We sell mapping gear to survey crews, and they keep asking for a quadcopter that carries the mirrorless camera they already own. That's the 24 MP body with the 16 mm lens: 113 mm wide, 62 high, 49 deep at the grip, about 420 g with its plug, and a 1/4-20 tripod thread underneath. Leave another 0.25 kg for heavier cameras later. Mostly it looks straight down. Between flights crews re-aim it, up to 30 degrees above level for bridges. In the air it has to stay steady while the aircraft tilts 15 degrees either way in roll and pitch. The camera and whatever holds it must come off in the field without tools. The pilot needs a forward picture of their own.

I want 33 minutes in the air on one pack, 4.5 kg ready to fly, and 550 W average draw, because that's what the charger in the van gives and one pack charges while the other flies. Our chargers are for 22.2 V packs. Keep full thrust at 1.5 times the weight or better, for gusts. The van shelf has 420 mm of headroom. Crews land on car parks and stubble, so a touchdown at 1 m/s on concrete has to leave it fit to fly, and the lens must stay 70 mm off the ground however the camera is aimed or tilted. It will get caught in the odd shower on the way home.

We'd build about 60 a year. I'm aiming at 5,000 dollars to build each one, without the camera, and no more than 6,000 dollars of tooling for the whole project. Materials, processes and suppliers are up to you. If something on this list has to give, tell me which and by how much.

**Design reasoning**

**Power first, because it sets the rotors**

33 minutes at 550 W is 302 Wh. A six-cell 16 Ah pack holds 22.2 × 16 = 355 Wh, which leaves 15 % in reserve. It weighs 1.52 kg, a third of the aircraft.

At 4.5 kg each rotor lifts 11 N. A 17 inch class propeller (436 mm) needs 61 W of ideal power for that. About half of what the battery gives ends up as ideal lift power, so four rotors take roughly 500 W, plus 15 W for the electronics. A 15 inch set comes to about 580 W and breaks the limit, and a 16 inch set leaves next to nothing to spare. So it is 17 inch, with the motors on a 476 mm square and 40 mm between tips. The blades are bought carbon pairs on pivots, so they swing aside in the van.

**Arms that must not ring at hover**

At the 5.1 kg that the pieces come to, the rotors hover at about 3,730 rpm, or 62 Hz. The arms have to ring above that, and they also carry the landing. If one foot stops the whole aircraft at 1 m/s, it takes 2.6 J; over some 20 mm of spring that is about 265 N. I add 0.3 of it as sideways drag.

Moulded carbon booms would be lightest, but front and rear need separate moulds, and the tooling money won't cover those and a canopy tool. I choose bent 6061-T6 tube, 24 × 20 mm with a 1.8 mm wall. A rear boom reaches 234 mm from its saddle to the motor. With 0.53 kg at the tip, the long leg's swing counted in, and a rigid root it rings near 78 Hz; allowing for give I estimate 70 Hz. A 20 × 16 tube with the same wall is half as stiff and would ring at about 54 Hz even with a rigid root, below hover.

The landing puts 265 N × 279 mm = 74 N·m on the outer bolt hole of a rear boom. That is 106 MPa across the section. At the hole's edge it is about 2.6 times that, so a little metal there may yield at 240 MPa. Repeated landings could start a crack from it, so before release the hole's fatigue life has to be worked out and tested, or the root made thicker. The boom root lies in a milled saddle under a cap, and a printed nylon insert props it under the bolts and guides the wires.

Each boom rises 35 mm on the way out. Straight booms would run the blades into the canopy's rear corners, which reach inside the rear discs. The bends have a 60 mm radius, three tube heights. That stretches the outer wall 17 %, a lot for T6, so this has to be tested first; the tube may have to be bent soft and aged afterwards.

The legs stand under the motors, because skids under the belly would come into the picture when the mount tilts. They are milled 7075-T6 lattices, 18 mm thick at the head, where sideways drag bends them most, and 6 mm at the foot. One milled motor plate, of 7075-T6 too, carries the motor, plugs into the boom with a bonded 24 mm spigot, and has a cheek for the leg. The pod round it is only a fairing, so it can be printed nylon; moulds for its two halves would use up the tooling money again.

The centre is two laser-cut 1.5 mm aluminium plates 24 mm apart, joined by the saddles, posts and a milled web on each side that keeps the frame from twisting.

**A camera that hangs ahead**

Under the belly, a camera aimed above level would look into the frame. I hang it under the nose, on two 12 mm tubes. The battery sits 76 mm behind centre: 1.52 kg × 76 mm balances about 0.75 kg of camera and mount 155 mm ahead.

Aim and stabilising are separate jobs. A direct-drive gimbal would need rebalancing at every aim, or would have to hold the camera's weight all the time. Instead a hand-set hinge covers 129 degrees, and two servos with push rods steady a small platform on a universal joint. Both rods together pitch it; one against the other rolls it.

Fully raised, 0.67 kg sits up to 80 mm ahead of the pitch axis and asks 0.53 N·m. Each servo's rated 0.35 N·m on a 31 mm horn pushes 11 N; two rods at 37 mm give 0.83 N·m. In a hard landing a saver wheel slips at 1.1 N·m and spares the gears.

The hinge is a stack of leaves pinned in turn to either side, so one wing screw loads ten faces: 450 N × 0.25 × 4.5 mm × 10 = 5 N·m. A 15 g landing with the camera looking down asks 98 N × 42 mm = 4.1 N·m. Fully raised it would ask 98 N × 58 mm = 5.7 N·m, but there the saver wheels slip first, at 2.6 N·m about the pitch axis.

Four silicone balls isolate the mount at about 15 Hz, which lets through some 6 % of the 62 Hz shake. After 4 mm of travel, headed pins and a rubber buffer take over. The whole mount slides onto two 6.5 mm pins and is locked by two wing screws.

**Wiring, canopy and assembly**

Each speed controller is limited to 22 A, so the aircraft draws about 90 A at most; the pack can give 160 A. A power board shares this out, with fused 12 V and 5 V supplies. Phase wires and light leads run inside the booms as harnesses with plugs at both ends, so an arm, or a motor with its plug on, can be changed without soldering. The camera's leads hang in a loop for the mount's travel.

The canopy is one vacuum-formed ASA shell, 1.3 mm thick, that narrows upward so it leaves its single tool. Louvred hoods cover the air outlets. A pilot camera looks out through the nose.

Assembly runs outward from the lower plate: saddles, posts and webs, then finished arms, then the upper plate with its boards, then rails and mount. Propellers go on with nothing live, the battery is plugged in last, and four thumb screws close the canopy.

**Against the brief**

Seven changes asked for here aren't yet in the model that follows: larger motors, more servo travel, a stiffer lower plate, higher rotors, a video link for two pictures, coated circuit boards and the camera's rain sleeve. All of them hold up its release.

- Mass, 4.5 kg: missed. The pieces add up to about 5.1 kg. Bent aluminium booms in place of moulded carbon are part of that, the price of the tooling limit. The larger motors and stiffer plate below will add to it, which also raises the draw and shortens the flight.
- Average draw, 550 W: missed, about 620 W at that mass. So charging one pack while the other flies is missed too: 302 Wh at 550 W takes at least 33 minutes, and the flight lasts 29.
- 33 minutes: missed with a sensible reserve. 355 Wh at 620 W lasts 34 minutes to empty and 29 with 15 % left. Each 100 g that the changes add costs some 18 W and 0.8 minutes of that. Will you take the mass, draw and time so, or pay for boom moulds to win back part?
- 22.2 V packs: met.
- Thrust: met, 0.65 N·m peak / 0.36 in hover = 1.8 times the weight even with the extra 0.25 kg.
- Extra 0.25 kg: missed as a lasting load. It is lifted, but hover torque then rises from 0.34 to 0.36 N·m against 0.35 rated. Motor temperature is to be tested. It needs a larger motor, rated clear of 0.36 N·m and of the 2 % that each further 100 g adds, but light enough that the arms, with more mass at their tips, still ring above a hover that gets faster too. Motor and boom have to be worked out together.
- Aim: met for the angle, 39 degrees above level. From about 20 degrees, the front blades come into the upper corners of a wide picture. That stays open: will you crop it, or must the mount hang further ahead and the battery further back?
- Steadying: met in one direction at a time, about 17 degrees in roll or 21 in pitch. Missed for 15 degrees of both at once: they share the servos' travel, which then gives about 9 degrees of each. The servos must swing further; how far, and the room for it, has to be worked out.
- Camera off without tools: met, with two wing screws and hand plugs.
- Pilot's forward picture: missed as one of their own. The link sends one picture at a time, so choosing the survey camera's takes the pilot's away; it must carry both. The front blades also cross its upper corners.
- Height: met, 402 mm, which leaves 18 mm under the shelf's 420 for raising the rotors.
- Lens clearance: met, 108 mm standing. The cap's rim swings 102 mm below an aiming axis that drops to 210 mm over the ground at full nose-down tilt. In a 1 m/s touchdown the legs and booms give some 20 mm, which leaves 108 − 20 = 88 mm, less the dampers' few. That sets the legs' length: 30 mm shorter, they would leave only 58 mm at that moment.
- Touchdown at 1 m/s: to be tested. I estimate up to 370 MPa in a leg's outer chord, 430 if the heel lands first, against 480. In 6061-T6 the motor plate's cheek could yield at one notch and leave the foot 2 mm out or more, so the plate is 7075-T6, which yields at twice the stress. The test has to show that the notch holds. It must include stubble, where the 6 mm feet may sink or catch.
- Shower: to be tested. The canopy covers the electronics from above, but it has open slots in its cheeks, the frame is open below, and the motors and the mount stand in the open. So the circuit boards need a waterproof coating that leaves the barometer and the contacts free. For the camera, which hangs in the open too, the kit needs a close rain sleeve, open at the lens, that stays on for every flight, because nobody can put it on in the air. Whether the camera keeps cool enough in it on a hot day belongs to the test.
- Build cost and tooling: not costed. Bent tube, laser-cut plates, printed pods and a single forming tool serve it and the tooling limit, though the booms' tube is no stock size and may need its own die. Both limits need suppliers' prices at 60 a year before release.

Two more trade-offs are mine. The blades pass only about 11 mm from the satellite antenna and canopy, which keeps the aircraft compact. A strike could bring it down: the rotors must stand higher, by what blade flap and boom rebound need, at some cost in height. And I estimate a frame mode at 66 Hz, with the battery rolling on its plate, close to hover; bare metal damps it little, so the first aircraft needs a vibration run. The lower plate must be stiffened until that mode clears hover.

design.py (build123d, millimetres) builds the pieces and their assembly, and ends with product, the parts list, where each made piece names the folder of its shop programs. Its other words: bodies: what moves as one, the first standing still; joins: how the copies of a body hold; joints: a tree, each at 0 in the pose drawn; stops: copies that meet at the end of a range; loops: pins that close a linkage; cables: drawn only; order: each copy with the way it comes from, and how far; show: about six seconds of the product at work; yearly: how many are made in a year; spec: the ratings, loads, sizes and flows of such a product; drives: what moves each axis; tools: tool points with their payload; balances: it walks, flies, swims or balances. Part 1 of 4:

FILE: design.py
"""Survey quadcopter with its two-axis mapping mount. The nose points to -y."""
import functools
import math

from build123d import *


LOW = (Align.CENTER, Align.CENTER, Align.MIN)
HIGH = (Align.CENTER, Align.CENTER, Align.MAX)
CUT, COMMON = Mode.SUBTRACT, Mode.INTERSECT
SIDES = (-1, 1)
M2_CLEAR, M25_CLEAR, M3_CLEAR = 2.2, 2.7, 3.2

# Layout. An arm's own origin lies on its motor's axis at the height of the boom's outer end, with +x outward.
MOTOR_XY, ARM_Z = 238, 320
FRONT_SWEEP, REAR_SWEEP = 34, 48
BLADE_ANGLES = (-33, 33, -43, 37)

BOOM_W, BOOM_H, BOOM_R, BOOM_WALL = 24, 20, 3, 1.8
BOOM_TIP, BOOM_RISE, FRONT_CRANK, REAR_CRANK = -22, 35, -114, -184
CRANK_RUN, CRANK_R = 44, 3 * BOOM_H
FRONT_CLAMP, REAR_CLAMP, BOOM_TAIL = -229, -254, 22
CLAMP_L, CLAMP_W, CLAMP_SEAT, CLAMP_WALL, CLAMP_POST, CLAMP_SCREWS = 40, 37.2, BOOM_W + 0.4, 1.2, 7, (33, 31)
CLAMP_BOLTS, CLAMP_RIB, CLAMP_RIB_H, CAP_W, CAP_T, BOLT_ACCESS = 30, (24, 7), 6.5, 20, 1.5, 7
CLAMP_WINDOW, CAP_WINDOW = (18, 17), (18, 11)
LEAD_IN, PRINT_PLAY = 0.5, 0.3

# Pods
POD_LOW, POD_TOP, POD_WALL, POD_ROOM, POD_SEAM = -18, 15.5, 1.3, 24.6, 0.1
POD_ROWS = ((POD_LOW, 29, 25.8), (-11, 33, 26.9), (-2, 36, 27.3), (8, 33, 26.9), (POD_TOP, 28, 25.8))  # height, nose, half width
POD_MOUTH, MOUTH_HALF, MOUTH_TOP, NECK_X = -49, BOOM_W / 2 + 1.8, BOOM_H / 2 + 2, -26
POD_GROOVES, GROOVE_R, GROOVE_BOW = ((-27, 20.2), (-30, 19)), 0.7, 1.6  # x, half width
BEZEL_TAIL, BEZEL_W, BEZEL_PROUD = -7, 2, 0.6
POD_HOLLOW = ((-17, 42.5, 30.9), (-26, 34.6, 30.9), (-45, 26, 22.2))  # x, width, height
ROOF_D, ROOF_Z, BOSS_Y, POD_VENTS, POD_VENT = 47, 12, 16, ((6.5, 15), (11, 14.5), (15.5, 13.5)), (7, 2.8)
SIDE_SCREW_X, PLATE_SCREW_Z, LEG_SCREW_Z, SCREW_SEAT = (-1, -10.5), 8.5, -13, 23
NOSE_SCREW_Z, NOSE_SEAT, NOSE_BOSS = (9.5, -13), 29.5, 4.5
LENS_Z, LENS_H, LENS_END, LENS_BACK, LENS_PROUD = -2, 13, 14, 20, 1.2
LENS_WALL, LENS_FRONT, LENS_BOSS_D = 1.2, 1.6, 3.8
LIGHT_W, LIGHT_H, LIGHT_T, LIGHT_HOLES, LIGHT_SOCKET = 26, 13, 1.0, 20, -2.8  # the socket is a side-entry JST PH on the board's back
POD_PLUG_AT, POLE_PITCH = (-6.4, -5.6, -1.7), 3.5  # where the motor's MR30 pair parts, on the leg's tongue

LEG_T, LEG_FOOT_T, LEG_WEB, LEG_PAD, LEG_HEAD, LEG_SOLE = 18, 6, 2, 1.5, 314, 2.5  # thick at the head, where a sideways drag bends it most
LIFT = 30  # the pieces' places are drawn with the ground at z = -30; the product is raised by this, to stand on 0
LEG_Z = ARM_Z + LIFT  # the arm's height over the ground
LEG_TOP = LEG_Z + POD_LOW - LEG_PAD
LEG_OUTER = ((22.5, LEG_TOP), (43.5, 170), (53.5, 0))
LEG_INNER = ((-18, 312), (16, 170), (37.5, 26))
LEG_HEEL = ((37.5, 26), (31, 15), (28, 3.5))
LEG_NODES = (311, 305, 281, 236, 210, 175, 153, 128, 109, 87, 72, 55, 42, 29)
LEG_STRUT, LEG_RIM, LEG_CHORD, WINDOW_R = (3.6, 2.2), (3, 2), (2.6, 2), 1.6  # at the top, at the foot
HEAD_SLOTS, HEAD_SLOT, HEAD_PITCH = 5, (12.5, 6), 7.4
LEG_SLOT, HEEL_WINDOW = ((44.5, 25), (46.3, 6), 4.6), ((37.5, 20), (31, 4), (39.5, 4))
TONGUE_X, TONGUE_TOP, TONGUE_T, LEG_PIN_D, LEG_BOLTS = (-14.5, 10), 3, 6, 5, ((-6, -6.5), (4, -6.5))

PLATE_Z, PLATE_H, PLATE_HALF, PILOT_DEPTH, HEAD_SEAT = 6, 5, 20, 3.5, 1
PLATE_OUTLINE = ((BOOM_W / 2 + 1.5, BOOM_TIP), (PLATE_HALF, -14.5), (PLATE_HALF, 3.5), (7.5, 17.5))  # half width, x
SPIGOT_PLAY, SPIGOT_L, SPIGOT_BORE, SPIGOT_BORE_R, COLLAR_T = 0.2, 24, (17.8, 13.8), 4.1, 4
CHEEK_Y, CHEEK_END, CHEEK_R, FLARE_X, FLARE_Z = (TONGUE_T / 2, 8), 8, 3.1, -9.5, -14

# Motors: 46 x 8 stator, 24 slots, 28 magnets. The base has four M3 on a 25 circle, the bell two M3 12 apart.
MOTOR_PCD, MOTOR_TURN, FLANGE_D, FLANGE_H, TUBE_D, TUBE_TOP, PILOT_H, LEAD_D = 25, 25, 34, 4, 15, 27, 1.5, 7
STATOR_Z, STATOR_H, STATOR_D, STATOR_SEAT_D, SLOTS, POLES = 17, 8, 46, 18, 24, 28
CAN_D, CAN_BORE, CAN_Z, CAN_H = 53, 50.6, 16.5, 10
BELL_TOP, BELL_ROOF, BELL_SEAT_D, BELL_RIM, BELL_SPIGOT, BELL_RECESS = 35.5, 27.5, 20, 1, 1.3, 47
SPOKES, SPOKE_W, WINDOW_RADII = 6, 3.5, (11.5, 22.5)
SHAFT_D, SHAFT_TOP = 5, 38.3
BASE_Z = PLATE_Z + PLATE_H

# Folding propellers, 17 inch class: carbon blades, sold in balanced pairs, each on a steel bush
HUB_L, HUB_W, HUB_SCREWS, YOKE_T, STRAP_T, WASHER_T, HUB_PILOT = 36, 12, 12, 3, 2.5, 0.5, 5.05
PIVOT_R, ROOT_T, ROOT_R, TRAILING_EDGE, BLADE_DROOP = 12, 4, 6, 0.8, 3
WAVE_T, WAVE_D = 0.7, 9.5  # the wave washer under each blade, as fitted
BUSH_D, BUSH_BORE, BUSH_L = 5, 3.1, WAVE_T + ROOT_T + 2 * WASHER_T
BLADE_Z = BELL_TOP + YOKE_T + WAVE_T + WASHER_T + ROOT_T / 2
BLADE_ROWS = (  # radius, leading edge, chord, blade angle, thickness
    (15, 5, 10.4, 0, 3.8), (21, 5.5, 13, 4, 3.8), (28, 8, 28, 14, 3.6), (38, 12, 42, 20, 3.4), (54, 17, 48, 20, 3.4), (75, 17.5, 47, 17, 3.2),
    (100, 16, 43, 14, 2.9), (130, 13.5, 37, 12, 2.5), (160, 11, 31, 10.5, 2.2), (190, 8.5, 24, 9.5, 1.9), (218, 5, 15, 9, 1.6))
AEROFOIL = ((0, 0), (0.04, 0.45), (0.14, 0.82), (0.34, 1), (0.6, 0.78), (0.82, 0.4), (1, 0))  # share of chord, of thickness

CANOPY_WALL, CANOPY_RIM, GLUE_GAP = 1.3, 272, 0.2
CANOPY_PLAN = ((0, 0), (0.27, 0.011), (0.52, 0.04), (0.65, 0.085), (0.785, 0.175), (0.885, 0.29), (1, 0.52), (0.945, 0.72), (0.77, 0.88), (0.48, 0.972), (0, 1))  # share of half width, of length
CANOPY_ROWS = (  # height at y = 0, fall to the rear, half width, nose, tail, fullness of the cheeks
    (CANOPY_RIM, 0, 104.5, -167, 197, 1), (286, 0.01, 103.5, -165.5, 196, 1.02), (301, 0.025, 101.5, -162.5, 195, 1.06), (316, 0.042, 96, -155, 194, 1.11),
    (329.5, 0.062, 88, -141, 191, 1.13), (342.3, 0.088, 79, -113, 185, 1.1), (353.6, 0.115, 67.5, -79, 170, 1.05), (361.7, 0.135, 48, -49, 130, 1.01),
    (365.8, 0.14, 26, -25, 68, 1), (367.4, 0.14, 6, 1, 23, 1))
SLOT_Z, SLOT_Y, SLOT_W = (326.5, 317, 307.5), (-114, -79), 5
BOOM_NOTCHES = ((-141, -100, 296.5), (60, 104.5, 305))  # from y, to y, top
GUTTER, GUTTER_R = ((73, -18, 366.5), (89.3, -25, 344.5), (109.5, -38.5, 311.5)), 14
BROW, BROW_R = ((0, -93, 429), (96, -78, 410)), 70  # path of the scoop across the forehead: middle, end
NOSE_CAM_Z, NOSE_PAD_Y, NOSE_PAD_W, PORT_D, PORT_HOLE, PORT_BORE = 285, -168, 20, 16, 14.5, 13
COWL_Y, COWL_Z, COWL_X, COWL_HALF, COWL_WALL = -40, (286, 311.5), (86, 108.5), 19, 1.4
LOUVRES, LOUVRE, LOUVRE_AT, LOUVRE_PITCH, LOUVRE_SLANT = 4, (11, 1.6), (102, 298.5), 4.3, 35
VENT_Y, VENT_Z, VENT_D = (-46, -34), 301, 9
LUGS, LUG_Z, LUG_LEAN, GROMMET_HOLE = ((89.6, -70, -12), (93.3, 113.4, 14)), 282, 5, 6  # middle of the wall: x, y, bearing
LUG_W, LUG_D, LUG_H, LUG_SCREWS, LUG_GAP = 16, 8, 14, 10, 2.5

PLATE_T, FRAME_GAP, FLOOR_Z = 1.5, 24, 273
LOWER_Z, UPPER_Z = FLOOR_Z - PLATE_T, FLOOR_Z + FRAME_GAP
SHELF_Z = UPPER_Z + PLATE_T
LOWER_OUTLINE = ((24, -160), (50, -149), (64, -134), (78, -102), (89, -60), (100, 22), (95, 98), (87.5, 128), (72, 156), (44, 185), (18, 192))
UPPER_OUTLINE = ((32, -148), (56, -138), (77, -108), (82, -60), (92, -6), (96, 54), (73, 100), (68, 150), (43, 180), (18, 186))
LOWER_WINDOWS = ((0, -83, 60, 30), (0, -42, 56, 38), (0, -3, 44, 22), (0, 44, 52, 32), (0, 86, 56, 36), (0, 146, 56, 40))  # x, y, width, length
SIDE_WINDOWS = ((59, -21, 24, 48), (65, 101, 24, 36), (14, -139, 14, 28), (74, 133, 12, 16), (47, 166, 12, 16))
UPPER_WINDOWS, SHELF_WINDOWS = ((0, -87, 43, 24), (0, -50, 40, 36), (0, -126, 30, 30)), ((52, -45, 11, 22), (40, -70, 14, 20), (56, 104, 14, 32))
LEAD_WINDOW, BAY_HALF = (53, 5, 15, 16), 40
STANDOFFS, STANDOFF_D, STANDOFF_THREAD = ((27, -142), (50, 129), (22, 179)), 6, 10  # the last pair ties the tail bracket to both plates
WEB_AT, WEB_SPLAY, WEB_PITCH, WEB_T, WEB_POST, WEB_RIM, WEB_STRUT, WEB_RELIEF = (77.5, -38), 6, 54, 6, 7, 1.5, 2, 2.5
FLOOR_HOLES, SHELF_HOLES, CABLE_HOLE = ((-61, -78), (-57, 144), (57, 144)), ((-61, -78), (61, -78), (-57, 144), (57, 144)), 12
BATTERY, BATTERY_Y, BATTERY_PAD = (72, 180, 55), 76, 2
STOP_PAD, STOP_WALL, STOP_H, STOP_R, STOP_LIP, STOP_CHEEK = (62, 32, 3), 2, 41, 8, 1, 12
STOP_BOSS, STOP_BOSS_D, STOP_BOSS_H, STOP_PILOT = (33, 4.4), 6.5, 10, 2.2
STOP_FACE = BATTERY[1] / 2 + STOP_PAD[2]
STRAP_Y, STRAP_W, STRAP_WEB = (19, 116), 16, 1.2
BOARD_Y, BOARD_W, BOARD_L, BOARD_T, BOARD_HOLES, SPACER_H = -52, 78, 64, 1.6, 50, 7
BOARD_Z = SHELF_Z + SPACER_H
DECK_Z, DECK_Y, DECK_W, DECK_L, DECK_T = BOARD_Z + BOARD_T + FRAME_GAP, -61, 60, 82, 2.5
BATTERY_PADS, FRONT_SUPPLY, REAR_SUPPLY = ((33, -51), (33, -41)), (34.5, -77), (34.5, -64)
XT30, XT30_PITCH, XT30_HOLE = (5.2, 10.2, 8), 5, 1.8
LIGHT_PLUGS, AUTOPILOT_PLUG, VIDEO_PLUG, MOUNT_PLUG = ((-5, -79), (5, -79), (15, -79), (-15, -79)), (-33, -51), (-33, -41), (17, -63)
ESC, FRONT_ESC, REAR_ESC, MOTOR_PLUG = (21, 42, 9), (11.5, -123), (52, -38), (13, 9, 5.2)
AUTOPILOT, AUTOPILOT_PAD = (42, 72, 12), 3
RADIO, TELEMETRY_AT, AIR_UNIT, AIR_UNIT_AT = (24, 36, 9), (-76, -6), (26, 48, 17), (-56, 100.5)
POWER_AT, ARMING_AT, OUTLET_AT, SIGNAL_AT, PANEL_HOLE = (76, -6), (-64, -58), (61, -78), (56, -57), 10
SMA_HOLE, LOBED_AT, STUB_AT, STUB_SCREWS = 6.5, (86, 96), (4, 272), ((-8, 186), (8, 186))
TAIL_OUTLINE, TAIL_T, TAIL_H, TAIL_RIB = ((28, 173.5), (28, 184), (12, 222), (12, 280)), 2, 7, 1.6
GPS_Y, MAST_D, MAST_L, MAST_PITCH, SEAT_D, SEAT_H, SEAT_SINK, GPS_SCREWS, GPS_BOSS = 231, 6, 54, 11, 24, 2.5, 6.9, 16, 6
GPS_Z = LOWER_Z + MAST_L + SEAT_H + GPS_BOSS
NOSE_CAM, NOSE_CAM_Y, CRADLE_T, CRADLE_SCREWS, CRADLE_SLIDE = 19, -147.5, 1.2, (-128, -119), 1.5  # the lens stands 3 behind the canopy; the slots let it go further back

RAIL_X, RAIL_Z, RAIL_D, RAIL_WALL, RAIL_Y = 39, 257.5, 12, 1, (-180, -50)
HANGER_Y, HANGER_T, HANGER_RING, HANGER_WEB, HANGER_WINDOW = (-137, -60), 6, 19, (251.5, 268), (19, 11)
PLUG_PIN_D, PLUG_PIN, PLUG_COLLAR, PLUG_SPIGOT, PLUG_HOLE = 6.5, 27, 2, 14, (3, 5)
CLINCH_HOLE = 4.2
PLUG_NECK, GROOVE_W, GROOVE_CORNER = 4.5, 4.4, 1  # takes the lock stud's tip, ahead of the length that bears
BRACKET_Y, BRACKET_T, BRACKET_HALF, BRACKET_SCREW_Z, KEY_DEPTH = -200, 8, 52, 248.7, 1
SLEEVE_D, SLEEVE_L, SLEEVE_BORE = 11, RAIL_Y[0] - PLUG_COLLAR - BRACKET_Y - BRACKET_T, PLUG_PIN_D + 0.05
GROOVE_AT, EYE_D, EYE_Z = RAIL_Y[0] - BRACKET_Y - BRACKET_T / 2, 4.4, 248
BRACKET_OUTLINE = ((4, 263), (7, 258.5), (23, 258.5), (33, 263.5), (BRACKET_HALF, 263.5), (BRACKET_HALF, 254), (41, 242.5), (27, 242.5), (20, 252), (5.5, 252), (5.5, 243.5))
BRACKET_POCKET = ((7, 257), (23.5, 257), (33.5, 262), (34, 244), (28, 244), (21, 253.5), (7, 253.5))
KNOB_D, KNOB_L, KNOB_WING, KNOB_BORE = 8.5, 13, 13.5, 8
LOCK_STUD, LOCK_SPRING_D, LOCK_WIRE, LOCK_FREE = 23, 4.4, 0.5, 7
KNOB_FACE = RAIL_X + PLUG_NECK / 2 + LOCK_STUD - KNOB_BORE
SPINE_W, SPINE_POST, SPINE_BAR_Y, SPINE_HALF, SPINE_H, SPINE_TAIL = 8, (226.5, 255), -173, 29, 7, -150
SPINE_SCREWS = ((-23, SPINE_BAR_Y), (23, SPINE_BAR_Y), (0, -156))
DAMPER_X, DAMPER_Y, DAMPER_D, DAMPER_H, DAMPER_NECK, EAR_R = 51, (-185, -131), 19, 18, 9, 11
DAMPER_ROOTS = ((28, -175), (28, DAMPER_Y[1]))
CATCHES, CATCH_D, CATCH_HEAD, CATCH_TRAVEL = ((-41.5, -172), (41.5, -172), (0, -135)), 6, (15, 3), 4
CATCH_HOLE, CATCH_EAR, CATCH_LIP, KEEL_W, KEEL_H = 13, 10.5, 1, 8, 4
TRAY_Z, TRAY_T, TRAY_FRONT = 211, 2, -200
HANG_Z = TRAY_Z + TRAY_T + DAMPER_H
KEEL_Z = TRAY_Z + TRAY_T + KEEL_H
CATCH_L, BUFFER_H = HANG_Z + TRAY_T + CATCH_LIP + CATCH_TRAVEL - KEEL_Z, HANG_Z - CATCH_LIP - CATCH_TRAVEL - KEEL_Z
SERVO, SERVO_X, SERVO_TABS, SERVO_TAB_Y = (30, 29.5, 12), 21, 34.5, -194.5
SERVO_Z = TRAY_Z + TRAY_T + SERVO[2] / 2
HORN_X, HORN_Y, HORN_T, HORN_BALL, HORN_PCD = 13.5, -203.5, 1.5, (31, 7.5), 9
SAVER_D, SAVER_FACE, SAVER_CLUTCH_D, SAVER_L = 13, 3, 11, 5.8  # the servo's wheel holds a sprung clutch
BALL_Y, FOOT_X, FOOT_Z, BALL_D, BALL_COLLAR = -209, 45.5, 195.5, 5, 4
CROSS_Y, ROLL_Z, PITCH_Z, CROSS_W, LUG_T, PIN_D, END_PLAY = -172, 203, 198.5, 10, 4, 3, 0.1
YOKE_L, YOKE_H, YOKE_SCREWS = 34, 4, 27
PLATFORM_Z, PLATFORM_T, PLATFORM_FRONT, PLATFORM_ARM = 193, 3, -180, (35, 42)
PITCH_STOP, HEEL_REACH = 25, 17  # a heel on the platform's tail meets the yoke just past the servos' travel
HEEL_Z = PITCH_Z + (TRAY_Z - YOKE_H - PITCH_Z - HEEL_REACH * math.sin(math.radians(PITCH_STOP))) / math.cos(math.radians(PITCH_STOP))
CAMERA_BOTTOM, CAMERA_BACK, CAMERA_X, TRIPOD_Z, SHOE_T = -183, 178, -11.5, 169, 4  # the tripod socket is 1/4-20 UNC
FERRITE_AT, FERRITE, LEAD_TIE_AT = (27, -164, 187), (2.5, 6, 17), (-68.6, 211)  # on the shutter lead: bore, diameter, length; on the camera's two leads: x, z

# Aiming hinge: a ribbed barrel of leaves, pinned in turn to the block and to the camera's bracket, so that one wing screw presses ten faces
HINGE_Y, HINGE_Z, HINGE_R, AIM = -194, 188, 6, 129
LEAVES, LEAF_T, LEAF_L, LEAF_R, FIXED_LEAN, MOVING_LEAN = 8, 2.5, 9.6, 3, 9, -66
KNUCKLE_X, FRICTION_T, HINGE_END, DISC_T, HINGE_STUD = (-17, -11), 1, 22, 0.5, 55
BLOCK_X, OUTER_X = KNUCKLE_X[1] + LEAVES * LEAF_T + FRICTION_T, KNUCKLE_X[0] - LEAF_T
AXLE_D, AXLE_BORE, AXLE_L, AXLE_SEAT = 5, 3.2, 33.5, 5
STACK_ROOM, LEAF_LEAD = 1, 0.3  # the faced leaves add up to within 0.4
BLOCK_BAR, VISOR_Y, VISOR_Z, HINGE_SCREWS = (13, 24), -10, (5.5, 8), ((-13.5, -175), (13.5, -175))


def polar(r, angle):
    return r * math.cos(math.radians(angle)), r * math.sin(math.radians(angle))


def mirrored(half):
    """A closed outline from its +x half."""
    return [*half, *[(-x, y) for x, y in reversed(half) if x]]


def pairs(points):
    """Each point and its twin on the other side."""
    return [(side * x, *rest) for x, *rest in points for side in SIDES]


def rounded(points, radius):
    """A polygon with round corners, as a face."""
    outline = Face(Wire.make_polygon(points))
    outline = outline if outline.normal_at().Z > 0 else Face(Wire.make_polygon(points[::-1]))
    return outline.fillet_2d(radius, outline.vertices())


def tapered_bar(a, ra, b, rb):
    """Two circles and the tangents between them, as a face."""
    a, b = Vector(a), Vector(b)
    way = (b - a).normalized()
    lean = (ra - rb) / (b - a).length
    left, right = (way * lean + Vector(-way.Y, way.X) * side * math.sqrt(1 - lean ** 2) for side in (1, -1))
    return Face(Wire([Edge.make_line(a + right * ra, b + right * rb), Edge.make_three_point_arc(b + right * rb, b + way * rb, b + left * rb),
                      Edge.make_line(b + left * rb, a + left * ra), Edge.make_three_point_arc(a + left * ra, a - way * ra, a + right * ra)]))


def block(x, y, z):
    """A box between two values on each axis."""
    (x0, x1), (y0, y1), (z0, z1) = sorted(x), sorted(y), sorted(z)
    return Solid.make_box(x1 - x0, y1 - y0, z1 - z0, Plane((x0, y0, z0)))


def rod(d, start, way, length):
    return Solid.make_cylinder(d / 2, length, Plane(start, z_dir=way))


def turned(profile):
    """A solid of revolution about z from (radius, height) points."""
    return Solid.revolve(Face(Wire.make_polygon([(r, 0, z) for r, z in profile])), 360, Axis.Z)


def facing(at, way, x=None):
    """A place whose +z points along way."""
    return Plane(at, x_dir=x, z_dir=way).location


X, Y, Z = Vector(1, 0, 0), Vector(0, 1, 0), Vector(0, 0, 1)
ARMS = [Location((sx * MOTOR_XY, sy * MOTOR_XY, ARM_Z), (0, 0, angle))
        for sx, sy, angle in ((-1, -1, 180 + FRONT_SWEEP), (1, -1, -FRONT_SWEEP), (1, 1, REAR_SWEEP), (-1, 1, 180 - REAR_SWEEP))]
ARM_SIDES, ARM_CLAMPS = (-1, 1, 1, -1), (FRONT_CLAMP, FRONT_CLAMP, REAR_CLAMP, REAR_CLAMP)
CLAMP_PLACES = [arm * Pos(x, 0, -BOOM_RISE) for arm, x in zip(ARMS, ARM_CLAMPS)]
CLAMP_HOLES = pairs([(CLAMP_SCREWS[0] / 2, side * CLAMP_SCREWS[1] / 2) for side in SIDES])
FRAME_BOLTS = [tuple((place * Pos(side * CLAMP_BOLTS / 2, 0)).position)[:2] for place in CLAMP_PLACES for side in SIDES]
LUG_WALLS = [Location((side * x, y, LUG_Z), (0, 0, 90 - side * (90 - bearing))) for x, y, bearing in LUGS for side in SIDES]
LUG_PLACES = [wall * Pos(-LUG_GAP - LUG_D / 2, 0, FLOOR_Z - LUG_Z) for wall in LUG_WALLS]
LUG_AXES = [wall * Rot(0, 90 - LUG_LEAN, 0) for wall in LUG_WALLS]
LUG_HOLES = [tuple((place * Pos(0, side * LUG_SCREWS / 2)).position)[:2] for place in LUG_PLACES for side in SIDES]
WEBS = [Location((side * WEB_AT[0], WEB_AT[1], FLOOR_Z + FRAME_GAP / 2), (0, 0, 90 - side * WEB_SPLAY)) * Rot(90, 0, 0) for side in SIDES]
WEB_SCREWS = (-WEB_PITCH, 0, WEB_PITCH)
TAIL_SCREWS = [*pairs(STANDOFFS[2:]), *STUB_SCREWS]
STOPS = [Location((0, BATTERY_Y + side * STOP_FACE, FLOOR_Z), (0, 0, 90 - 90 * side)) for side in SIDES]
STOP_SCREWS = [tuple((stop * Pos(*boss)).position)[:2] for stop in STOPS for boss in pairs([STOP_BOSS])]
POSTS = pairs(STANDOFFS) + [tuple((web * Pos(x, 0)).position)[:2] for web in WEBS for x in WEB_SCREWS]
POSTS += [tuple((place * Pos(*hole)).position)[:2] for place in CLAMP_PLACES for hole in CLAMP_HOLES]
STACK_HOLES = pairs([(BOARD_HOLES / 2, BOARD_Y + side * BOARD_HOLES / 2) for side in SIDES])
RAIL_BOLTS = pairs([(RAIL_X, y) for y in HANGER_Y])
DAMPERS = pairs([(DAMPER_X, y) for y in DAMPER_Y])
MOTOR_HOLES, LEAD_AT = [polar(MOTOR_PCD / 2, MOTOR_TURN + 90 * k) for k in range(4)], polar(MOTOR_PCD / 2, MOTOR_TURN - 45)
FIXED_PIN, MOVING_PIN = polar(LEAF_L, FIXED_LEAN), polar(LEAF_L, MOVING_LEAN)
SEAT_MASTS, SEAT_SCREWS = [(0, side * MAST_PITCH / 2) for side in SIDES], pairs([(GPS_SCREWS / 2, 0)])
MASTS = [(x, GPS_Y + y) for x, y in SEAT_MASTS]
SUPPLIES = [(side * x, y) for side, (x, y) in zip(ARM_SIDES, (FRONT_SUPPLY, FRONT_SUPPLY, REAR_SUPPLY, REAR_SUPPLY))]
CONTROLLERS = [(side * x, y) for side, (x, y) in zip(ARM_SIDES, (FRONT_ESC, FRONT_ESC, REAR_ESC, REAR_ESC))]
HORN_HOLES = [polar(HORN_PCD / 2, 10 + 120 * k) for k in range(3)]
YOKE_HOLES = [(0, CROSS_Y + side * YOKE_SCREWS / 2) for side in SIDES]


# Canopy

def halfway(rows):
    """The rows with one more between each two, on a smooth curve through them."""
    ends = [[3 * a - 3 * b + c for a, b, c in zip(*three)] for three in (rows[:3], rows[:-4:-1])]
    wide = [ends[0], *rows, ends[1]]
    middles = [[(9 * (b + c) - a - d) / 16 for a, b, c, d in zip(*wide[k:k + 4])] for k in range(len(rows) - 1)]
    return [row for pair in zip(rows, middles) for row in pair] + [rows[-1]]


@functools.cache
def canopy_dome(inset):
    """The dome, inset square to its surface. Each ring has a soft crease where the nose meets the cheek."""
    rows = halfway(CANOPY_ROWS)
    grid = [[Vector(w * u, (y := nose + (tail - nose) * t ** full), z - fall * y) for u, t in CANOPY_PLAN] for z, fall, w, nose, tail, full in rows]
    runs = [(b - a).length for a, b in zip(grid[0][2:], grid[0][3:])]
    steps = [sum((runs + runs[::-1])[:k]) for k in range(2 * len(runs) + 1)]
    rings = []
    for k, row in enumerate(grid):
        beside = [Vector(-row[1].X, row[1].Y, row[1].Z), *row, Vector(-row[-2].X, row[-2].Y, row[-2].Z)]
        half = []
        for i, p in enumerate(row):
            along = (beside[i + 2] - p).normalized() + (p - beside[i]).normalized()
            up = grid[min(k + 1, len(grid) - 1)][i] - grid[max(k - 1, 0)][i]
            normal = along.cross(up if k else Z) if k < len(grid) - 1 else Vector(0, rows[k][1], 1)
            half.append(p - normal.normalized() * inset)
        other = [Vector(-p.X, p.Y, p.Z) for p in half]
        rings.append(Wire([Edge.make_spline([*other[2:0:-1], *half[:3]], parameters=[0, 1, 2, 3, 4]), Edge.make_spline([*half[2:], *other[-2:1:-1]], parameters=steps)]))
    return Solid.make_loft(rings)


@functools.cache
def canopy_form(inset):
    """The dome with the camera's pad, a scoop across the forehead and a rain gutter on each shoulder."""
    with BuildPart() as pad:
        with BuildSketch(Plane.XZ.offset(-NOSE_PAD_Y - inset)):
            add(tapered_bar((0, CANOPY_RIM - 10), NOSE_PAD_W / 2 + 2 - inset, (0, NOSE_CAM_Z), NOSE_PAD_W / 2 - inset))
        extrude(amount=-10)
        fillet(pad.faces().sort_by(Axis.Y)[0].edges(), CANOPY_WALL + 0.7 - inset)
        split(bisect_by=Plane.XY.offset(CANOPY_RIM))
    brow_ends = pairs(BROW[1:])
    with BuildPart() as part:
        add([canopy_dome(inset), pad.part])
        for radius, points in ((BROW_R, (brow_ends[0], BROW[0], brow_ends[1])), *[(GUTTER_R, [(side * x, y, z) for x, y, z in GUTTER]) for side in SIDES]):
            path = Edge.make_three_point_arc(*points)
            add(Solid.sweep(Face(Wire.make_circle(radius + inset, Plane(path @ 0, z_dir=path % 0))), path), mode=CUT)
    return part.part


def canopy_cutouts():
    """What is routed through each side, in (y, z): three cheek slots and the notches for the booms."""
    with BuildSketch() as sketch:
        with Locations(*[(sum(SLOT_Y) / 2, z) for z in SLOT_Z]):
            SlotCenterToCenter(SLOT_Y[1] - SLOT_Y[0], SLOT_W)
        for y0, y1, top in BOOM_NOTCHES:
            with Locations(((y0 + y1) / 2, top)):
                RectangleRounded(y1 - y0, top - CANOPY_RIM + 5, 3.2, align=(Align.CENTER, Align.MAX))
    return sketch.sketch


def canopy_holes():
    """Diameter, mouth and direction of each round hole."""
    holes = [(PORT_HOLE, Vector(0, NOSE_PAD_Y - 1, NOSE_CAM_Z), Y)]
    holes += [(VENT_D, Vector(side * 99, y, VENT_Z), X * -side) for y in VENT_Y for side in SIDES]
    return holes + [(GROMMET_HOLE, (axis * Pos(0, 0, 3)).position, -Plane(axis).z_dir) for axis in LUG_AXES]


def make_canopy():
    cutouts = Plane.YZ * canopy_cutouts()
    with BuildPart() as part:
        add(canopy_form(0))
        add(canopy_form(CANOPY_WALL), mode=CUT)
        extrude(cutouts, amount=120, both=True, mode=CUT)
        add([rod(d, at, way, 12) for d, at, way in canopy_holes()], mode=CUT)
    return part.part


def cowl(side):
    """A rain hood over the air outlets, open below, with slanted louvres in its front."""
    (low, top), (inner, outer) = COWL_Z, COWL_X
    with BuildPart() as part:
        for wall, mode in ((0, Mode.ADD), (COWL_WALL, CUT)):
            with BuildSketch(Plane.XY.offset(top - wall)):
                with Locations((side * inner, COWL_Y)):
                    Ellipse(outer - inner - wall, COWL_HALF - wall)
            extrude(amount=low - top, mode=mode)
        with BuildSketch(Plane.XZ):
            Polygon(*[(side * x, z) for x, z in ((inner, low), (inner + 12, low), (outer + 1, low + 8), (outer + 1, top), (inner, top))][::side], align=None)
        extrude(amount=100, mode=COMMON)
        with BuildSketch(Plane.XZ.offset(-COWL_Y)), Locations((side * LOUVRE_AT[0], LOUVRE_AT[1])), GridLocations(0, LOUVRE_PITCH, 1, LOUVRES):
            SlotOverall(*LOUVRE, rotation=side * LOUVRE_SLANT)
        extrude(amount=COWL_HALF, mode=CUT)
        add(canopy_dome(-GLUE_GAP), mode=CUT)
    return part.part


def make_left_cowl():
    return cowl(1)


def make_right_cowl():
    return cowl(-1)


GLASS_D, GLASS_SEAT = 14, 0.8
PORT_PROFILE = ((PORT_BORE / 2, -1.3), (PORT_HOLE / 2 - 0.05, -1.3), (PORT_HOLE / 2 - 0.05, 0), (PORT_D / 2, 0), (PORT_D / 2, 1.6), (PORT_D / 2 - 0.3, 1.9),
                (GLASS_D / 2 + 0.05, 1.9), (GLASS_D / 2 + 0.05, GLASS_SEAT), (PORT_BORE / 2, GLASS_SEAT))


def make_camera_port():
    with BuildPart() as part:
        add(turned(PORT_PROFILE))
    return part.part


def make_port_glass():
    with BuildPart() as part:
        Cylinder(GLASS_D / 2, 1, align=LOW)
    return part.part


def lug_hole():
    """Mouth and direction of the thumb screw's thread in its lug."""
    axis = Plane(LUG_PLACES[0].inverse() * LUG_AXES[0])
    return axis.origin - axis.z_dir * (LUG_GAP - 0.3), -axis.z_dir


def make_canopy_lug():
    with BuildPart() as part:
        with BuildSketch():
            RectangleRounded(LUG_D, LUG_W, 2)
            with GridLocations(0, LUG_SCREWS, 1, 2):
                Circle(1.5, mode=CUT)
        extrude(amount=LUG_H)
        add(rod(3, *lug_hole(), 10), mode=CUT)
    return part.part


# Centre frame

def plate(outline, holes, windows=()):
    """A flat plate: holes as {diameter: centres}, windows as (x, y, width, length)."""
    with BuildSketch() as sketch:
        add(outline)
        for d, centres in holes.items():
            with Locations(*centres):
                Circle(d / 2, mode=CUT)
        for x, y, w, h in windows:
            with Locations((x, y)):
                RectangleRounded(w, h, min(5, w / 2 - 0.1, h / 2 - 0.1), mode=CUT)
    return sketch.sketch


def make_lower_plate():
    holes = {M3_CLEAR: [*LUG_HOLES, *POSTS, *STUB_SCREWS, *STOP_SCREWS, *[(0, y) for y in CRADLE_SCREWS]], CLINCH_HOLE: RAIL_BOLTS,
             SMA_HOLE: pairs([LOBED_AT]), CABLE_HOLE: FLOOR_HOLES, PANEL_HOLE: [ARMING_AT, OUTLET_AT, SIGNAL_AT]}
    strap_slots = pairs([(BATTERY[0] / 2 + STRAP_WEB / 2, y, 3.6, STRAP_W + 4) for y in STRAP_Y])
    with BuildPart() as part:
        extrude(plate(rounded(mirrored(LOWER_OUTLINE), 10), holes, [*LOWER_WINDOWS, *pairs(SIDE_WINDOWS), *strap_slots]), PLATE_T)
        with BuildSketch(), Locations(*[Pos(0, 0, BOOM_RISE - ARM_Z) * place for place in CLAMP_PLACES]), GridLocations(CLAMP_BOLTS, 0, 2, 1):
            SlotOverall(*[size + PRINT_PLAY for size in CLAMP_RIB], rotation=90)
        extrude(amount=PLATE_T, mode=CUT)
    return part.part


def make_upper_plate():
    """The ends of its bay back the battery's stops."""
    holes = {M3_CLEAR: [*STACK_HOLES, *POSTS], BOLT_ACCESS: FRAME_BOLTS, CABLE_HOLE: SHELF_HOLES}
    bay = rounded(mirrored([(BAY_HALF, BATTERY_Y + side * (STOP_FACE + STOP_WALL + PRINT_PLAY)) for side in SIDES]), STOP_R)
    with BuildPart() as part:
        extrude(plate(rounded(mirrored(UPPER_OUTLINE), 10) - bay, holes, [*UPPER_WINDOWS, *pairs([LEAD_WINDOW, *SHELF_WINDOWS])]), PLATE_T)
    return part.part


def make_battery_stop():
    """A wall for the pack's end, with a cheek at each corner. Its flared rim and its lip lead the pack in over the foam, which lies on y = 0."""
    width, lip, rim, behind = BATTERY[0] + 2, STOP_PAD[1] + 2 * BATTERY_PAD, STOP_H - 3, (Align.CENTER, Align.MAX)
    with BuildPart() as part:
        with BuildSketch():
            for wall, mode in ((STOP_WALL, Mode.ADD), (0, CUT)):
                with Locations((0, wall)):
                    RectangleRounded(width + 2 * wall, 4 * STOP_CHEEK, STOP_R - STOP_WALL + wall, align=behind, mode=mode)
            with Locations((0, -STOP_CHEEK)):
                Rectangle(2 * width, 4 * STOP_CHEEK, align=behind, mode=CUT)
        extrude(amount=STOP_H)
        for z, flare in ((rim, 0), (STOP_H, 1)):
            with BuildSketch(Plane.XY.offset(z)), Locations((0, flare)):
                RectangleRounded(width + 2 * flare, 4 * STOP_CHEEK, STOP_R - STOP_WALL + flare, align=behind)
        loft(mode=CUT)
        with BuildSketch(Plane.YZ):
            Polygon((-STOP_LIP, lip), (0, lip), (0, rim), align=None)
        extrude(amount=STOP_PAD[0] / 2 - 1, both=True)
        with Locations(*pairs([STOP_BOSS])):
            Cylinder(STOP_BOSS_D / 2, STOP_BOSS_H, align=LOW)
            Cylinder(STOP_PILOT / 2, STOP_BOSS_H, align=LOW, mode=CUT)
    return part.part


def make_frame_web():
    """Joins the plates into a deep beam on each side, so that the frame doesn't twist between the front and rear booms."""
    bay, high = WEB_PITCH - WEB_POST, FRAME_GAP - 2 * WEB_RIM
    with BuildSketch() as windows:
        Rectangle(bay, high)
        for side in SIDES:
            with Locations((side * bay / 4, 0)):
                Rectangle(bay, WEB_STRUT, rotation=-side * math.degrees(math.atan2(high, bay / 2)), mode=CUT)
        fillet(windows.vertices(), 2.2)
    with BuildPart() as part:
        with BuildSketch():
            Rectangle(2 * WEB_PITCH + WEB_POST, FRAME_GAP)
            with GridLocations(WEB_PITCH, 0, 2, 1):
                add(windows.sketch, mode=CUT)
        extrude(amount=WEB_T / 2, both=True)
        with Locations((0, 0, WEB_T / 2)), GridLocations(WEB_PITCH, 0, 2, 1):
            Box(bay, FRAME_GAP, WEB_RELIEF, align=HIGH, mode=CUT)
        add([rod(3, (x, side * FRAME_GAP / 2, 0), Y * -side, STANDOFF_THREAD) for x in WEB_SCREWS for side in SIDES], mode=CUT)
    return part.part


def make_deck():
    outline = rounded(mirrored([(DECK_W / 2, DECK_Y + side * DECK_L / 2) for side in SIDES]), 5)
    with BuildPart() as part:
        extrude(plate(outline, {M3_CLEAR: STACK_HOLES}, [(0, DECK_Y, 26, 50)]), DECK_T)
    return part.part


def make_antenna_bracket():
    """A channel, open below: its rim is the beam that carries the masts and the stub antenna."""
    outline = rounded(mirrored(TAIL_OUTLINE), TAIL_RIB + 3.1)
    with BuildPart() as part:
        extrude(plate(outline, {M3_CLEAR: [*TAIL_SCREWS, *MASTS], SMA_HOLE: [STUB_AT]}, [(0, 205, 20, 26), (0, 253, 16, 22)]), -TAIL_H)
        with BuildSketch(Plane.XY.offset(-TAIL_T)):
            add(outline)
            offset(amount=-TAIL_RIB)
        extrude(amount=-TAIL_H, mode=CUT)
    return part.part


def make_boom_clamp():
    """A saddle about the boom's axis, as high as the frame. Two cross ribs find slots in the lower plate, give the bolts their thread and take their pull to the posts."""
    top, wall = FRAME_GAP / 2, CLAMP_SEAT / 2 + CLAMP_WALL
    with BuildPart() as part:
        with BuildSketch():
            RectangleRounded(CLAMP_L, CLAMP_W, 3)
            with GridLocations(0, 2 * wall + CLAMP_W, 1, 2):
                RectangleRounded(CLAMP_L - 2 * CLAMP_POST, CLAMP_W, 3.1, mode=CUT)
            RectangleRounded(*CLAMP_WINDOW, 5.1, mode=CUT)
        extrude(amount=top, both=True)
        with BuildSketch(Plane.YZ):
            Polygon(*mirrored([(CLAMP_SEAT / 2, -BOOM_H / 2), (CLAMP_SEAT / 2, top - LEAD_IN), (CLAMP_SEAT / 2 + LEAD_IN, top)]), align=None)
        extrude(amount=CLAMP_L, both=True, mode=CUT)
        with BuildSketch(Plane.XY.offset(-top)), GridLocations(CLAMP_BOLTS, 0, 2, 1):
            SlotOverall(*CLAMP_RIB, rotation=90)
        extrude(amount=-CLAMP_RIB_H)
        with Locations((0, 0, -top)), GridLocations(CLAMP_BOLTS, 0, 2, 1):
            Cylinder(1.5, FRAME_GAP, mode=CUT)
        add([rod(3, (x, y, side * top), Z * -side, STANDOFF_THREAD) for x, y in CLAMP_HOLES for side in SIDES], mode=CUT)
    return part.part


def make_boom_cap():
    """Lies on the boom, clear of the saddle and the upper plate, so that the bolts clamp any tube within its tolerance."""
    with BuildPart() as part:
        with BuildSketch():
            RectangleRounded(CLAMP_L, CAP_W, 2)
            RectangleRounded(*CAP_WINDOW, 4, mode=CUT)
            with GridLocations(CLAMP_BOLTS, 0, 2, 1):
                Circle(M3_CLEAR / 2, mode=CUT)
        extrude(amount=CAP_T)
    return part.part


BORE_W, BORE_H, BORE_R = BOOM_W - 2 * BOOM_WALL, BOOM_H - 2 * BOOM_WALL, BOOM_R - BOOM_WALL
LINER_WEB, LINER_WALL, LINER_NOSE = 5.6, 0.9, 10
CHANNEL = ((BORE_W - PRINT_PLAY - LINER_WEB) / 2 - LINER_WALL, BORE_H - PRINT_PLAY - 2 * LINER_WALL)


def make_boom_insert():
    """Props the boom's root under both bolts and keeps the leads off the tube's edge. Each channel passes a motor plug on edge; a wedge and a funnel lead it in."""
    with BuildPart() as part:
        for size, radius, length in (((BOOM_W - 1, BOOM_H - 1), BOOM_R, -1), ((BORE_W - PRINT_PLAY, BORE_H - PRINT_PLAY), BORE_R, 2 * BOOM_TAIL)):
            with BuildSketch(Plane.YZ.offset(-BOOM_TAIL)):
                RectangleRounded(*size, radius)
            extrude(amount=length)
        chamfer(part.faces().sort_by(Axis.X)[-1].edges(), LINER_WALL / 3)
        for x, wall in ((BOOM_TAIL - 2, LINER_WALL), (BOOM_TAIL, LINER_WALL * 0.6)):
            with BuildSketch(Plane.YZ.offset(x)):
                RectangleRounded(BORE_W - PRINT_PLAY - 2 * wall, BORE_H - PRINT_PLAY - 2 * wall, 1)
        loft(mode=CUT)
        with BuildSketch(Plane.YZ.offset(BOOM_TAIL)):
            RectangleRounded(2 * CHANNEL[0] + LINER_WEB, CHANNEL[1], 1)
        extrude(amount=-2 * BOOM_TAIL - 1, mode=CUT)
        with BuildSketch():
            add(tapered_bar((-CLAMP_BOLTS / 2, 0), LINER_WEB / 2, (CLAMP_BOLTS / 2, 0), LINER_WEB / 2))
            add(tapered_bar((CLAMP_BOLTS / 2, 0), LINER_WEB / 2, (CLAMP_BOLTS / 2 + LINER_NOSE, 0), 0.5))
        extrude(amount=CHANNEL[1] / 2 + LINER_WALL / 3, both=True)
        with GridLocations(CLAMP_BOLTS, 0, 2, 1):
            Cylinder(M3_CLEAR / 2, BORE_H, mode=CUT)
    return part.part


def pillar(d, length, bore, depth):
    """A round bar with a hole in each end."""
    with BuildPart() as part:
        Cylinder(d / 2, length, align=LOW)
        chamfer(part.edges().filter_by(GeomType.CIRCLE), 0.3)
        add([rod(bore, (0, 0, 0), Z, depth), rod(bore, (0, 0, length), -Z, depth)], mode=CUT)
    return part.part


def make_standoff():
    return pillar(STANDOFF_D, FRAME_GAP, 3, STANDOFF_THREAD)


def make_antenna_mast():
    return pillar(MAST_D, MAST_L, 3, STANDOFF_THREAD)


def make_antenna_seat():
    """Two masts and two screws keep the compass pointing ahead."""
    with BuildPart() as part:
        with BuildSketch():
            Circle(SEAT_D / 2)
            with Locations(*SEAT_SCREWS):
                Circle(M3_CLEAR / 2, mode=CUT)
        extrude(amount=SEAT_H)
        with Locations(*[(x, y, SEAT_H) for x, y in SEAT_MASTS]):
            CounterSinkHole(M3_CLEAR / 2, SEAT_SINK / 2, counter_sink_angle=90)
    return part.part


def make_board_spacer():
    return pillar(STANDOFF_D, SPACER_H, M3_CLEAR, SPACER_H / 2)


CRADLE_SPAN, CRADLE_EAR, CRADLE_TOP = (NOSE_CAM_Y - 5, CRADLE_SCREWS[1] + 5), 10, 15


def make_camera_cradle():
    half = NOSE_CAM / 2
    with BuildPart() as part:
        with BuildSketch(Plane.XZ.offset(-CRADLE_SPAN[0])):
            for wall, mode in ((0, Mode.ADD), (CRADLE_T, CUT)):
                with Locations((0, wall)):
                    RectangleRounded(NOSE_CAM + 2 * (CRADLE_T - wall), 60, 2 * CRADLE_T - wall, align=(Align.CENTER, Align.MIN), mode=mode)
        extrude(amount=-CRADLE_EAR)
        add(block((-20, 20), CRADLE_SPAN, (CRADLE_TOP, 60)), mode=CUT)
        add(block((-6, 6), CRADLE_SPAN, (0, CRADLE_T)))
        add(rod(M2_CLEAR, (-half - 2, NOSE_CAM_Y, NOSE_CAM_Z - FLOOR_Z), X, NOSE_CAM + 4), mode=CUT)
        with BuildSketch(), Locations(*[(0, y - CRADLE_SLIDE / 2) for y in CRADLE_SCREWS]):
            SlotCenterToCenter(CRADLE_SLIDE, M3_CLEAR, rotation=90)
        extrude(amount=CRADLE_T, mode=CUT)
    return part.part


def make_power_board():
    with BuildPart() as part:
        with BuildSketch():
            Rectangle(BOARD_W, BOARD_L)
            with GridLocations(BOARD_HOLES, BOARD_HOLES, 2, 2):
                Circle(M3_CLEAR / 2, mode=CUT)
            for d, pads in ((4.4, BATTERY_PADS), (XT30_HOLE, [(x, y + side * XT30_PITCH / 2) for x, y in SUPPLIES for side in SIDES])):
                with Locations(*[(x, y - BOARD_Y) for x, y in pads]):
                    Circle(d / 2, mode=CUT)
        extrude(amount=BOARD_T)
    return part.part


# Arms

def boom(crank, clamp):
    with BuildPart() as part:
        with BuildLine(Plane.XZ) as path:
            FilletPolyline((BOOM_TIP, 0), (crank + CRANK_RUN / 2, 0), (crank - CRANK_RUN / 2, -BOOM_RISE), (clamp - BOOM_TAIL, -BOOM_RISE), radius=CRANK_R)
        with BuildSketch(Plane.YZ.offset(BOOM_TIP)):
            RectangleRounded(BOOM_W, BOOM_H, BOOM_R)
            RectangleRounded(BORE_W, BORE_H, BORE_R, mode=CUT)
        sweep(path=path.wire())
        with Locations((clamp, 0, -BOOM_RISE)), GridLocations(CLAMP_BOLTS, 0, 2, 1):
            Cylinder(M3_CLEAR / 2, BOOM_H, mode=CUT)
    return part.part


def make_front_boom():
    return boom(FRONT_CRANK, FRONT_CLAMP)


def make_rear_boom():
    return boom(REAR_CRANK, REAR_CLAMP)

@functools.cache
def pod_body(proud=0.0):
    """The pod's outside: a round nose that swells at the light, and a tail that narrows to the boom."""
    rings = []
    for z, nose, half in POD_ROWS:
        nose, half, swell = nose + proud, half + proud, half - POD_ROWS[2][2]
        flank = [(POD_MOUTH, MOUTH_HALF), (-37, 16.6 + swell / 2), (-25, 21 + swell), (-13, half - 1.3), (0, half), (nose * 0.5, half * 0.87), (nose * 0.87, half * 0.5), (nose, 0)]
        points = [(x, y, z) for x, y in flank] + [(x, -y, z) for x, y in flank[-2::-1]]
        rings.append(Wire([Edge.make_spline(points, parameters=list(range(len(points)))), Edge.make_line(points[-1], points[0])]))
    with BuildPart() as part:
        add(Solid.make_loft(rings))
        with BuildSketch(Plane.XZ):
            for end, side in ((POD_LOW, -1), (POD_TOP, 1)):
                Polygon(*[(POD_MOUTH - 1, side * MOUTH_TOP), (NECK_X, end), (NECK_X, end + side), (POD_MOUTH - 1, end + side)][::side], align=None)
        extrude(amount=30, both=True, mode=CUT)
    return part.part


def lens_window(play):
    with BuildSketch(Plane.XZ) as sketch:
        with Locations((LENS_END + 20, LENS_Z)):
            SlotOverall(40 + 2 * play, LENS_H + 2 * play)
    return sketch.sketch


@functools.cache
def pod_skin():
    """The body with a bezel that tapers back from the light, and two grooves down each side of the tail."""
    with BuildPart() as bezel:
        with BuildSketch(Plane.XZ):
            add(tapered_bar((BEZEL_TAIL, LENS_Z), 1, (LENS_END + LENS_H / 2, LENS_Z), LENS_H / 2 + BEZEL_W))
            with Locations((LENS_END + LENS_H / 2, LENS_Z)):
                Rectangle(20, LENS_H + 2 * BEZEL_W, align=(Align.MIN, Align.CENTER))
        extrude(amount=40, both=True)
        add(pod_body(BEZEL_PROUD), mode=COMMON)
    with BuildPart() as part:
        add([pod_body(), bezel.part])
        for x, y in POD_GROOVES:
            for side in SIDES:
                path = Edge.make_three_point_arc((x, side * (y - GROOVE_BOW), POD_LOW - 1), (x, side * y, LENS_Z), (x, side * (y - GROOVE_BOW), POD_TOP + 1))
                add(Solid.sweep(Face(Wire.make_circle(GROOVE_R, Plane(path @ 0, z_dir=path % 0))), path), mode=CUT)
    return part.part


def pod_half(side):
    """The half on the +y side of its arm, or on the -y side. It is only a fairing: air comes in through its floor and goes up through the motor."""
    window = lens_window(PRINT_PLAY)
    floor, roof = POD_LOW + POD_WALL, POD_TOP - POD_WALL
    boss_x = (SIDE_SCREW_X[1] - 4.5, SIDE_SCREW_X[0] + 4.5)
    with BuildPart() as room:
        for x, width, height in POD_HOLLOW:
            with BuildSketch(Plane.YZ.offset(x)), Locations((0, (floor + roof) / 2 * (x >= NECK_X))):
                RectangleRounded(width, height, 2)
        loft(ruled=True)
        add(pod_body(-POD_WALL) & block((POD_HOLLOW[0][0], 40), (-30, 30), (floor, roof)))
        add(block((POD_ROOM, 40), (-NOSE_BOSS, NOSE_BOSS), (floor, roof)), mode=CUT)
        add(block(boss_x, (side * PLATE_HALF, side * 30), (PLATE_Z - 1, roof)), mode=CUT)
        add(block(boss_x, (side * BOSS_Y, side * 30), (floor, LEG_SCREW_Z + 4.2)), mode=CUT)
        add(rod(ROOF_D, (0, 0, ROOF_Z), Z, 10))
        add(block((BOOM_TIP - PRINT_PLAY, TONGUE_X[1] + PRINT_PLAY), (-CHEEK_Y[0] - PRINT_PLAY, CHEEK_Y[1] + PRINT_PLAY), (POD_LOW - 1, 0)))
        with BuildSketch(Plane.YZ.offset(BOOM_TIP)):
            RectangleRounded(BOOM_W + 2 * PRINT_PLAY, BOOM_H + 2 * PRINT_PLAY, BOOM_R)
        extrude(amount=POD_MOUTH - BOOM_TIP - 1)
        with BuildSketch(Plane.XY.offset(POD_LOW - 1)), Locations(*[(x, side * y) for x, y in POD_VENTS]):
            SlotOverall(*POD_VENT, rotation=90)
        extrude(amount=POD_WALL + 2)
    with BuildPart() as part:
        add(pod_skin())
        add(block((-60, 60), (side * POD_SEAM, side * 40), (-30, 30)), mode=COMMON)
        add(room.part, mode=CUT)
        extrude(window, amount=40, both=True, mode=CUT)
        for x in SIDE_SCREW_X:
            add(rod(LEG_PIN_D + PRINT_PLAY, (x, 0, LEG_SCREW_Z), Y * side, PLATE_HALF), mode=CUT)
            for z in (PLATE_SCREW_Z, LEG_SCREW_Z):
                add([rod(M25_CLEAR, (x, 0, z), Y * side, 30), rod(5.4, (x, side * SCREW_SEAT, z), Y * side, 10)], mode=CUT)
        for z in NOSE_SCREW_Z:
            add([rod(2.4, (LENS_BACK, 0, z), X, 20), rod(4.8, (NOSE_SEAT, 0, z), X, 10)], mode=CUT)
    return part.part


def make_left_pod_half():
    return pod_half(1)


def make_right_pod_half():
    return pod_half(-1)


def make_light_lens():
    """A shell with a tab for each nose screw and a boss for each of the board's."""
    window, inside = lens_window(0), lens_window(-LENS_WALL)
    with BuildPart() as hollow:
        extrude(inside, amount=40, both=True)
        add(pod_body(LENS_PROUD - LENS_FRONT), mode=COMMON)
        add([rod(LENS_BOSS_D, (LENS_BACK, side * LIGHT_HOLES / 2, LENS_Z), X, 20) for side in SIDES], mode=CUT)
    with BuildPart() as part:
        extrude(window, amount=40, both=True)
        add(pod_body(LENS_PROUD), mode=COMMON)
        add(rod(2 * POD_ROOM, (0, 0, POD_LOW), Z, 40) & block((0, LENS_BACK), (-30, 30), (-30, 30)), mode=CUT)
        add(block((LENS_BACK, POD_ROOM), (-NOSE_BOSS, NOSE_BOSS), (NOSE_SCREW_Z[1] - 3, NOSE_SCREW_Z[0] + 3.5)))
        add(hollow.part, mode=CUT)
        add([rod(1.8, (LENS_BACK, 0, z), X, 6) for z in NOSE_SCREW_Z], mode=CUT)
        add([rod(1.35, (LENS_BACK, side * LIGHT_HOLES / 2, LENS_Z), X, 5.5) for side in SIDES], mode=CUT)
    return part.part


def make_light_board():
    with BuildPart() as part:
        with BuildSketch():
            Rectangle(LIGHT_W, LIGHT_H)
            with GridLocations(LIGHT_HOLES, 0, 2, 1):
                Circle(1, mode=CUT)
        extrude(amount=LIGHT_T)
    return part.part


SIDE_THREAD = 7.5


def cheek_holes():
    """Diameter, x and z of the holes for the leg's pins and bolts."""
    return [(LEG_PIN_D + 0.05, x, LEG_SCREW_Z) for x in SIDE_SCREW_X] + [(M3_CLEAR, x, z) for x, z in LEG_BOLTS]


def lead_way():
    """The opening through the collar beside the cheek, in (y, z). A motor plug passes it on edge."""
    near, far, high = -SPIGOT_BORE[0] / 2, CHEEK_Y[0] - 1, SPIGOT_BORE[1] / 2
    return rounded(((near, -high), (far, -high), (far, high), (near, high)), SPIGOT_BORE_R)


def make_motor_plate():
    """A seat for the motor, a hollow spigot that is bonded into the boom up to its collar, and a flared cheek to which the leg is bolted. The motor's leads slip sideways into a notch."""
    collar, face, half = BOOM_TIP + COLLAR_T, CHEEK_Y[0], BOOM_W / 2
    way = Plane.YZ.offset(BOOM_TIP) * lead_way()
    with BuildPart() as part:
        with BuildSketch(Plane.YZ.offset(BOOM_TIP)):
            RectangleRounded(BORE_W - SPIGOT_PLAY, BORE_H - SPIGOT_PLAY, BORE_R)
        extrude(amount=-SPIGOT_L)
        chamfer(part.faces().sort_by(Axis.X)[0].edges(), LEAD_IN)
        with BuildSketch(Plane.XY.offset(PLATE_Z)) as seat:
            add(rounded([(x, y) for y, x in mirrored(PLATE_OUTLINE)], 3))
            add(tapered_bar(LEAD_AT, LEAD_D / 2, Vector(LEAD_AT) * 2, LEAD_D / 2), mode=CUT)
            fillet(seat.vertices().sort_by_distance(Vector(LEAD_AT) * 2)[:2], 1)
        extrude(amount=PLATE_H)
        with BuildSketch(Plane.XY.offset(PLATE_Z)) as corner:
            Polygon((BOOM_TIP, -half), (collar, -half), (collar, face), (FLARE_X, face), (FLARE_X, CHEEK_Y[1]), (collar, half), (BOOM_TIP, half), align=None)
            fillet(corner.vertices().sort_by_distance((collar, face, 0))[0], CHEEK_R)
        extrude(amount=FLARE_Z - PLATE_Z)
        add(block((BOOM_TIP, CHEEK_END), CHEEK_Y, (POD_LOW, PLATE_Z)))
        with BuildSketch(Plane.YZ.offset(BOOM_TIP - 1)):
            RectangleRounded(*SPIGOT_BORE, SPIGOT_BORE_R)
        extrude(amount=-SPIGOT_L, mode=CUT)
        extrude(way, amount=COLLAR_T + CHEEK_R, both=True, mode=CUT)
        add(rod(TUBE_D + 0.1, (0, 0, BASE_Z), -Z, PILOT_DEPTH), mode=CUT)
        with Locations(*[facing((x, y, PLATE_Z), -Z) for x, y in MOTOR_HOLES]):
            CounterBoreHole(M3_CLEAR / 2, 3, HEAD_SEAT, PLATE_H)
        add([rod(2.5, (x, side * PLATE_HALF, PLATE_SCREW_Z), Y * -side, SIDE_THREAD) for x in SIDE_SCREW_X for side in SIDES], mode=CUT)
        add([rod(d, (x, face, z), Y, half - face) for d, x, z in cheek_holes()], mode=CUT)
    return part.part


def chord_x(points, z):
    """Where the arc through three points of a leg crosses the height z."""
    arc = Edge.make_three_point_arc(*points)
    return arc.arc_center.X + math.sqrt(arc.radius ** 2 - (z - arc.arc_center.Y) ** 2)


def taper(sizes, z):
    """A leg's size at the height z, from its sizes at the top and at the foot."""
    return sizes[1] + (sizes[0] - sizes[1]) * z / LEG_TOP


def leg_windows():
    """The lattice's triangles: struts zigzag between the two chords and get lighter toward the foot."""
    nodes = [Vector(chord_x(LEG_INNER, z) + taper(LEG_RIM, z) * 0.7 if k % 2 else chord_x(LEG_OUTER, z) - taper(LEG_RIM, z) - 0.5, z) for k, z in enumerate(LEG_NODES)]
    windows = []
    for corners in zip(nodes, nodes[1:], nodes[2:]):
        a, b, c = corners
        sides = [(b - c).length, (a - c).length, (a - b).length]
        centre = sum((p * s for p, s in zip(corners, sides)), Vector()) / sum(sides)
        radius = (b - a).cross(c - a).length / sum(sides)
        windows.append(rounded([centre + (p - centre) * (1 - taper(LEG_STRUT, centre.Y) / 2 / radius) for p in corners], WINDOW_R))
    return windows
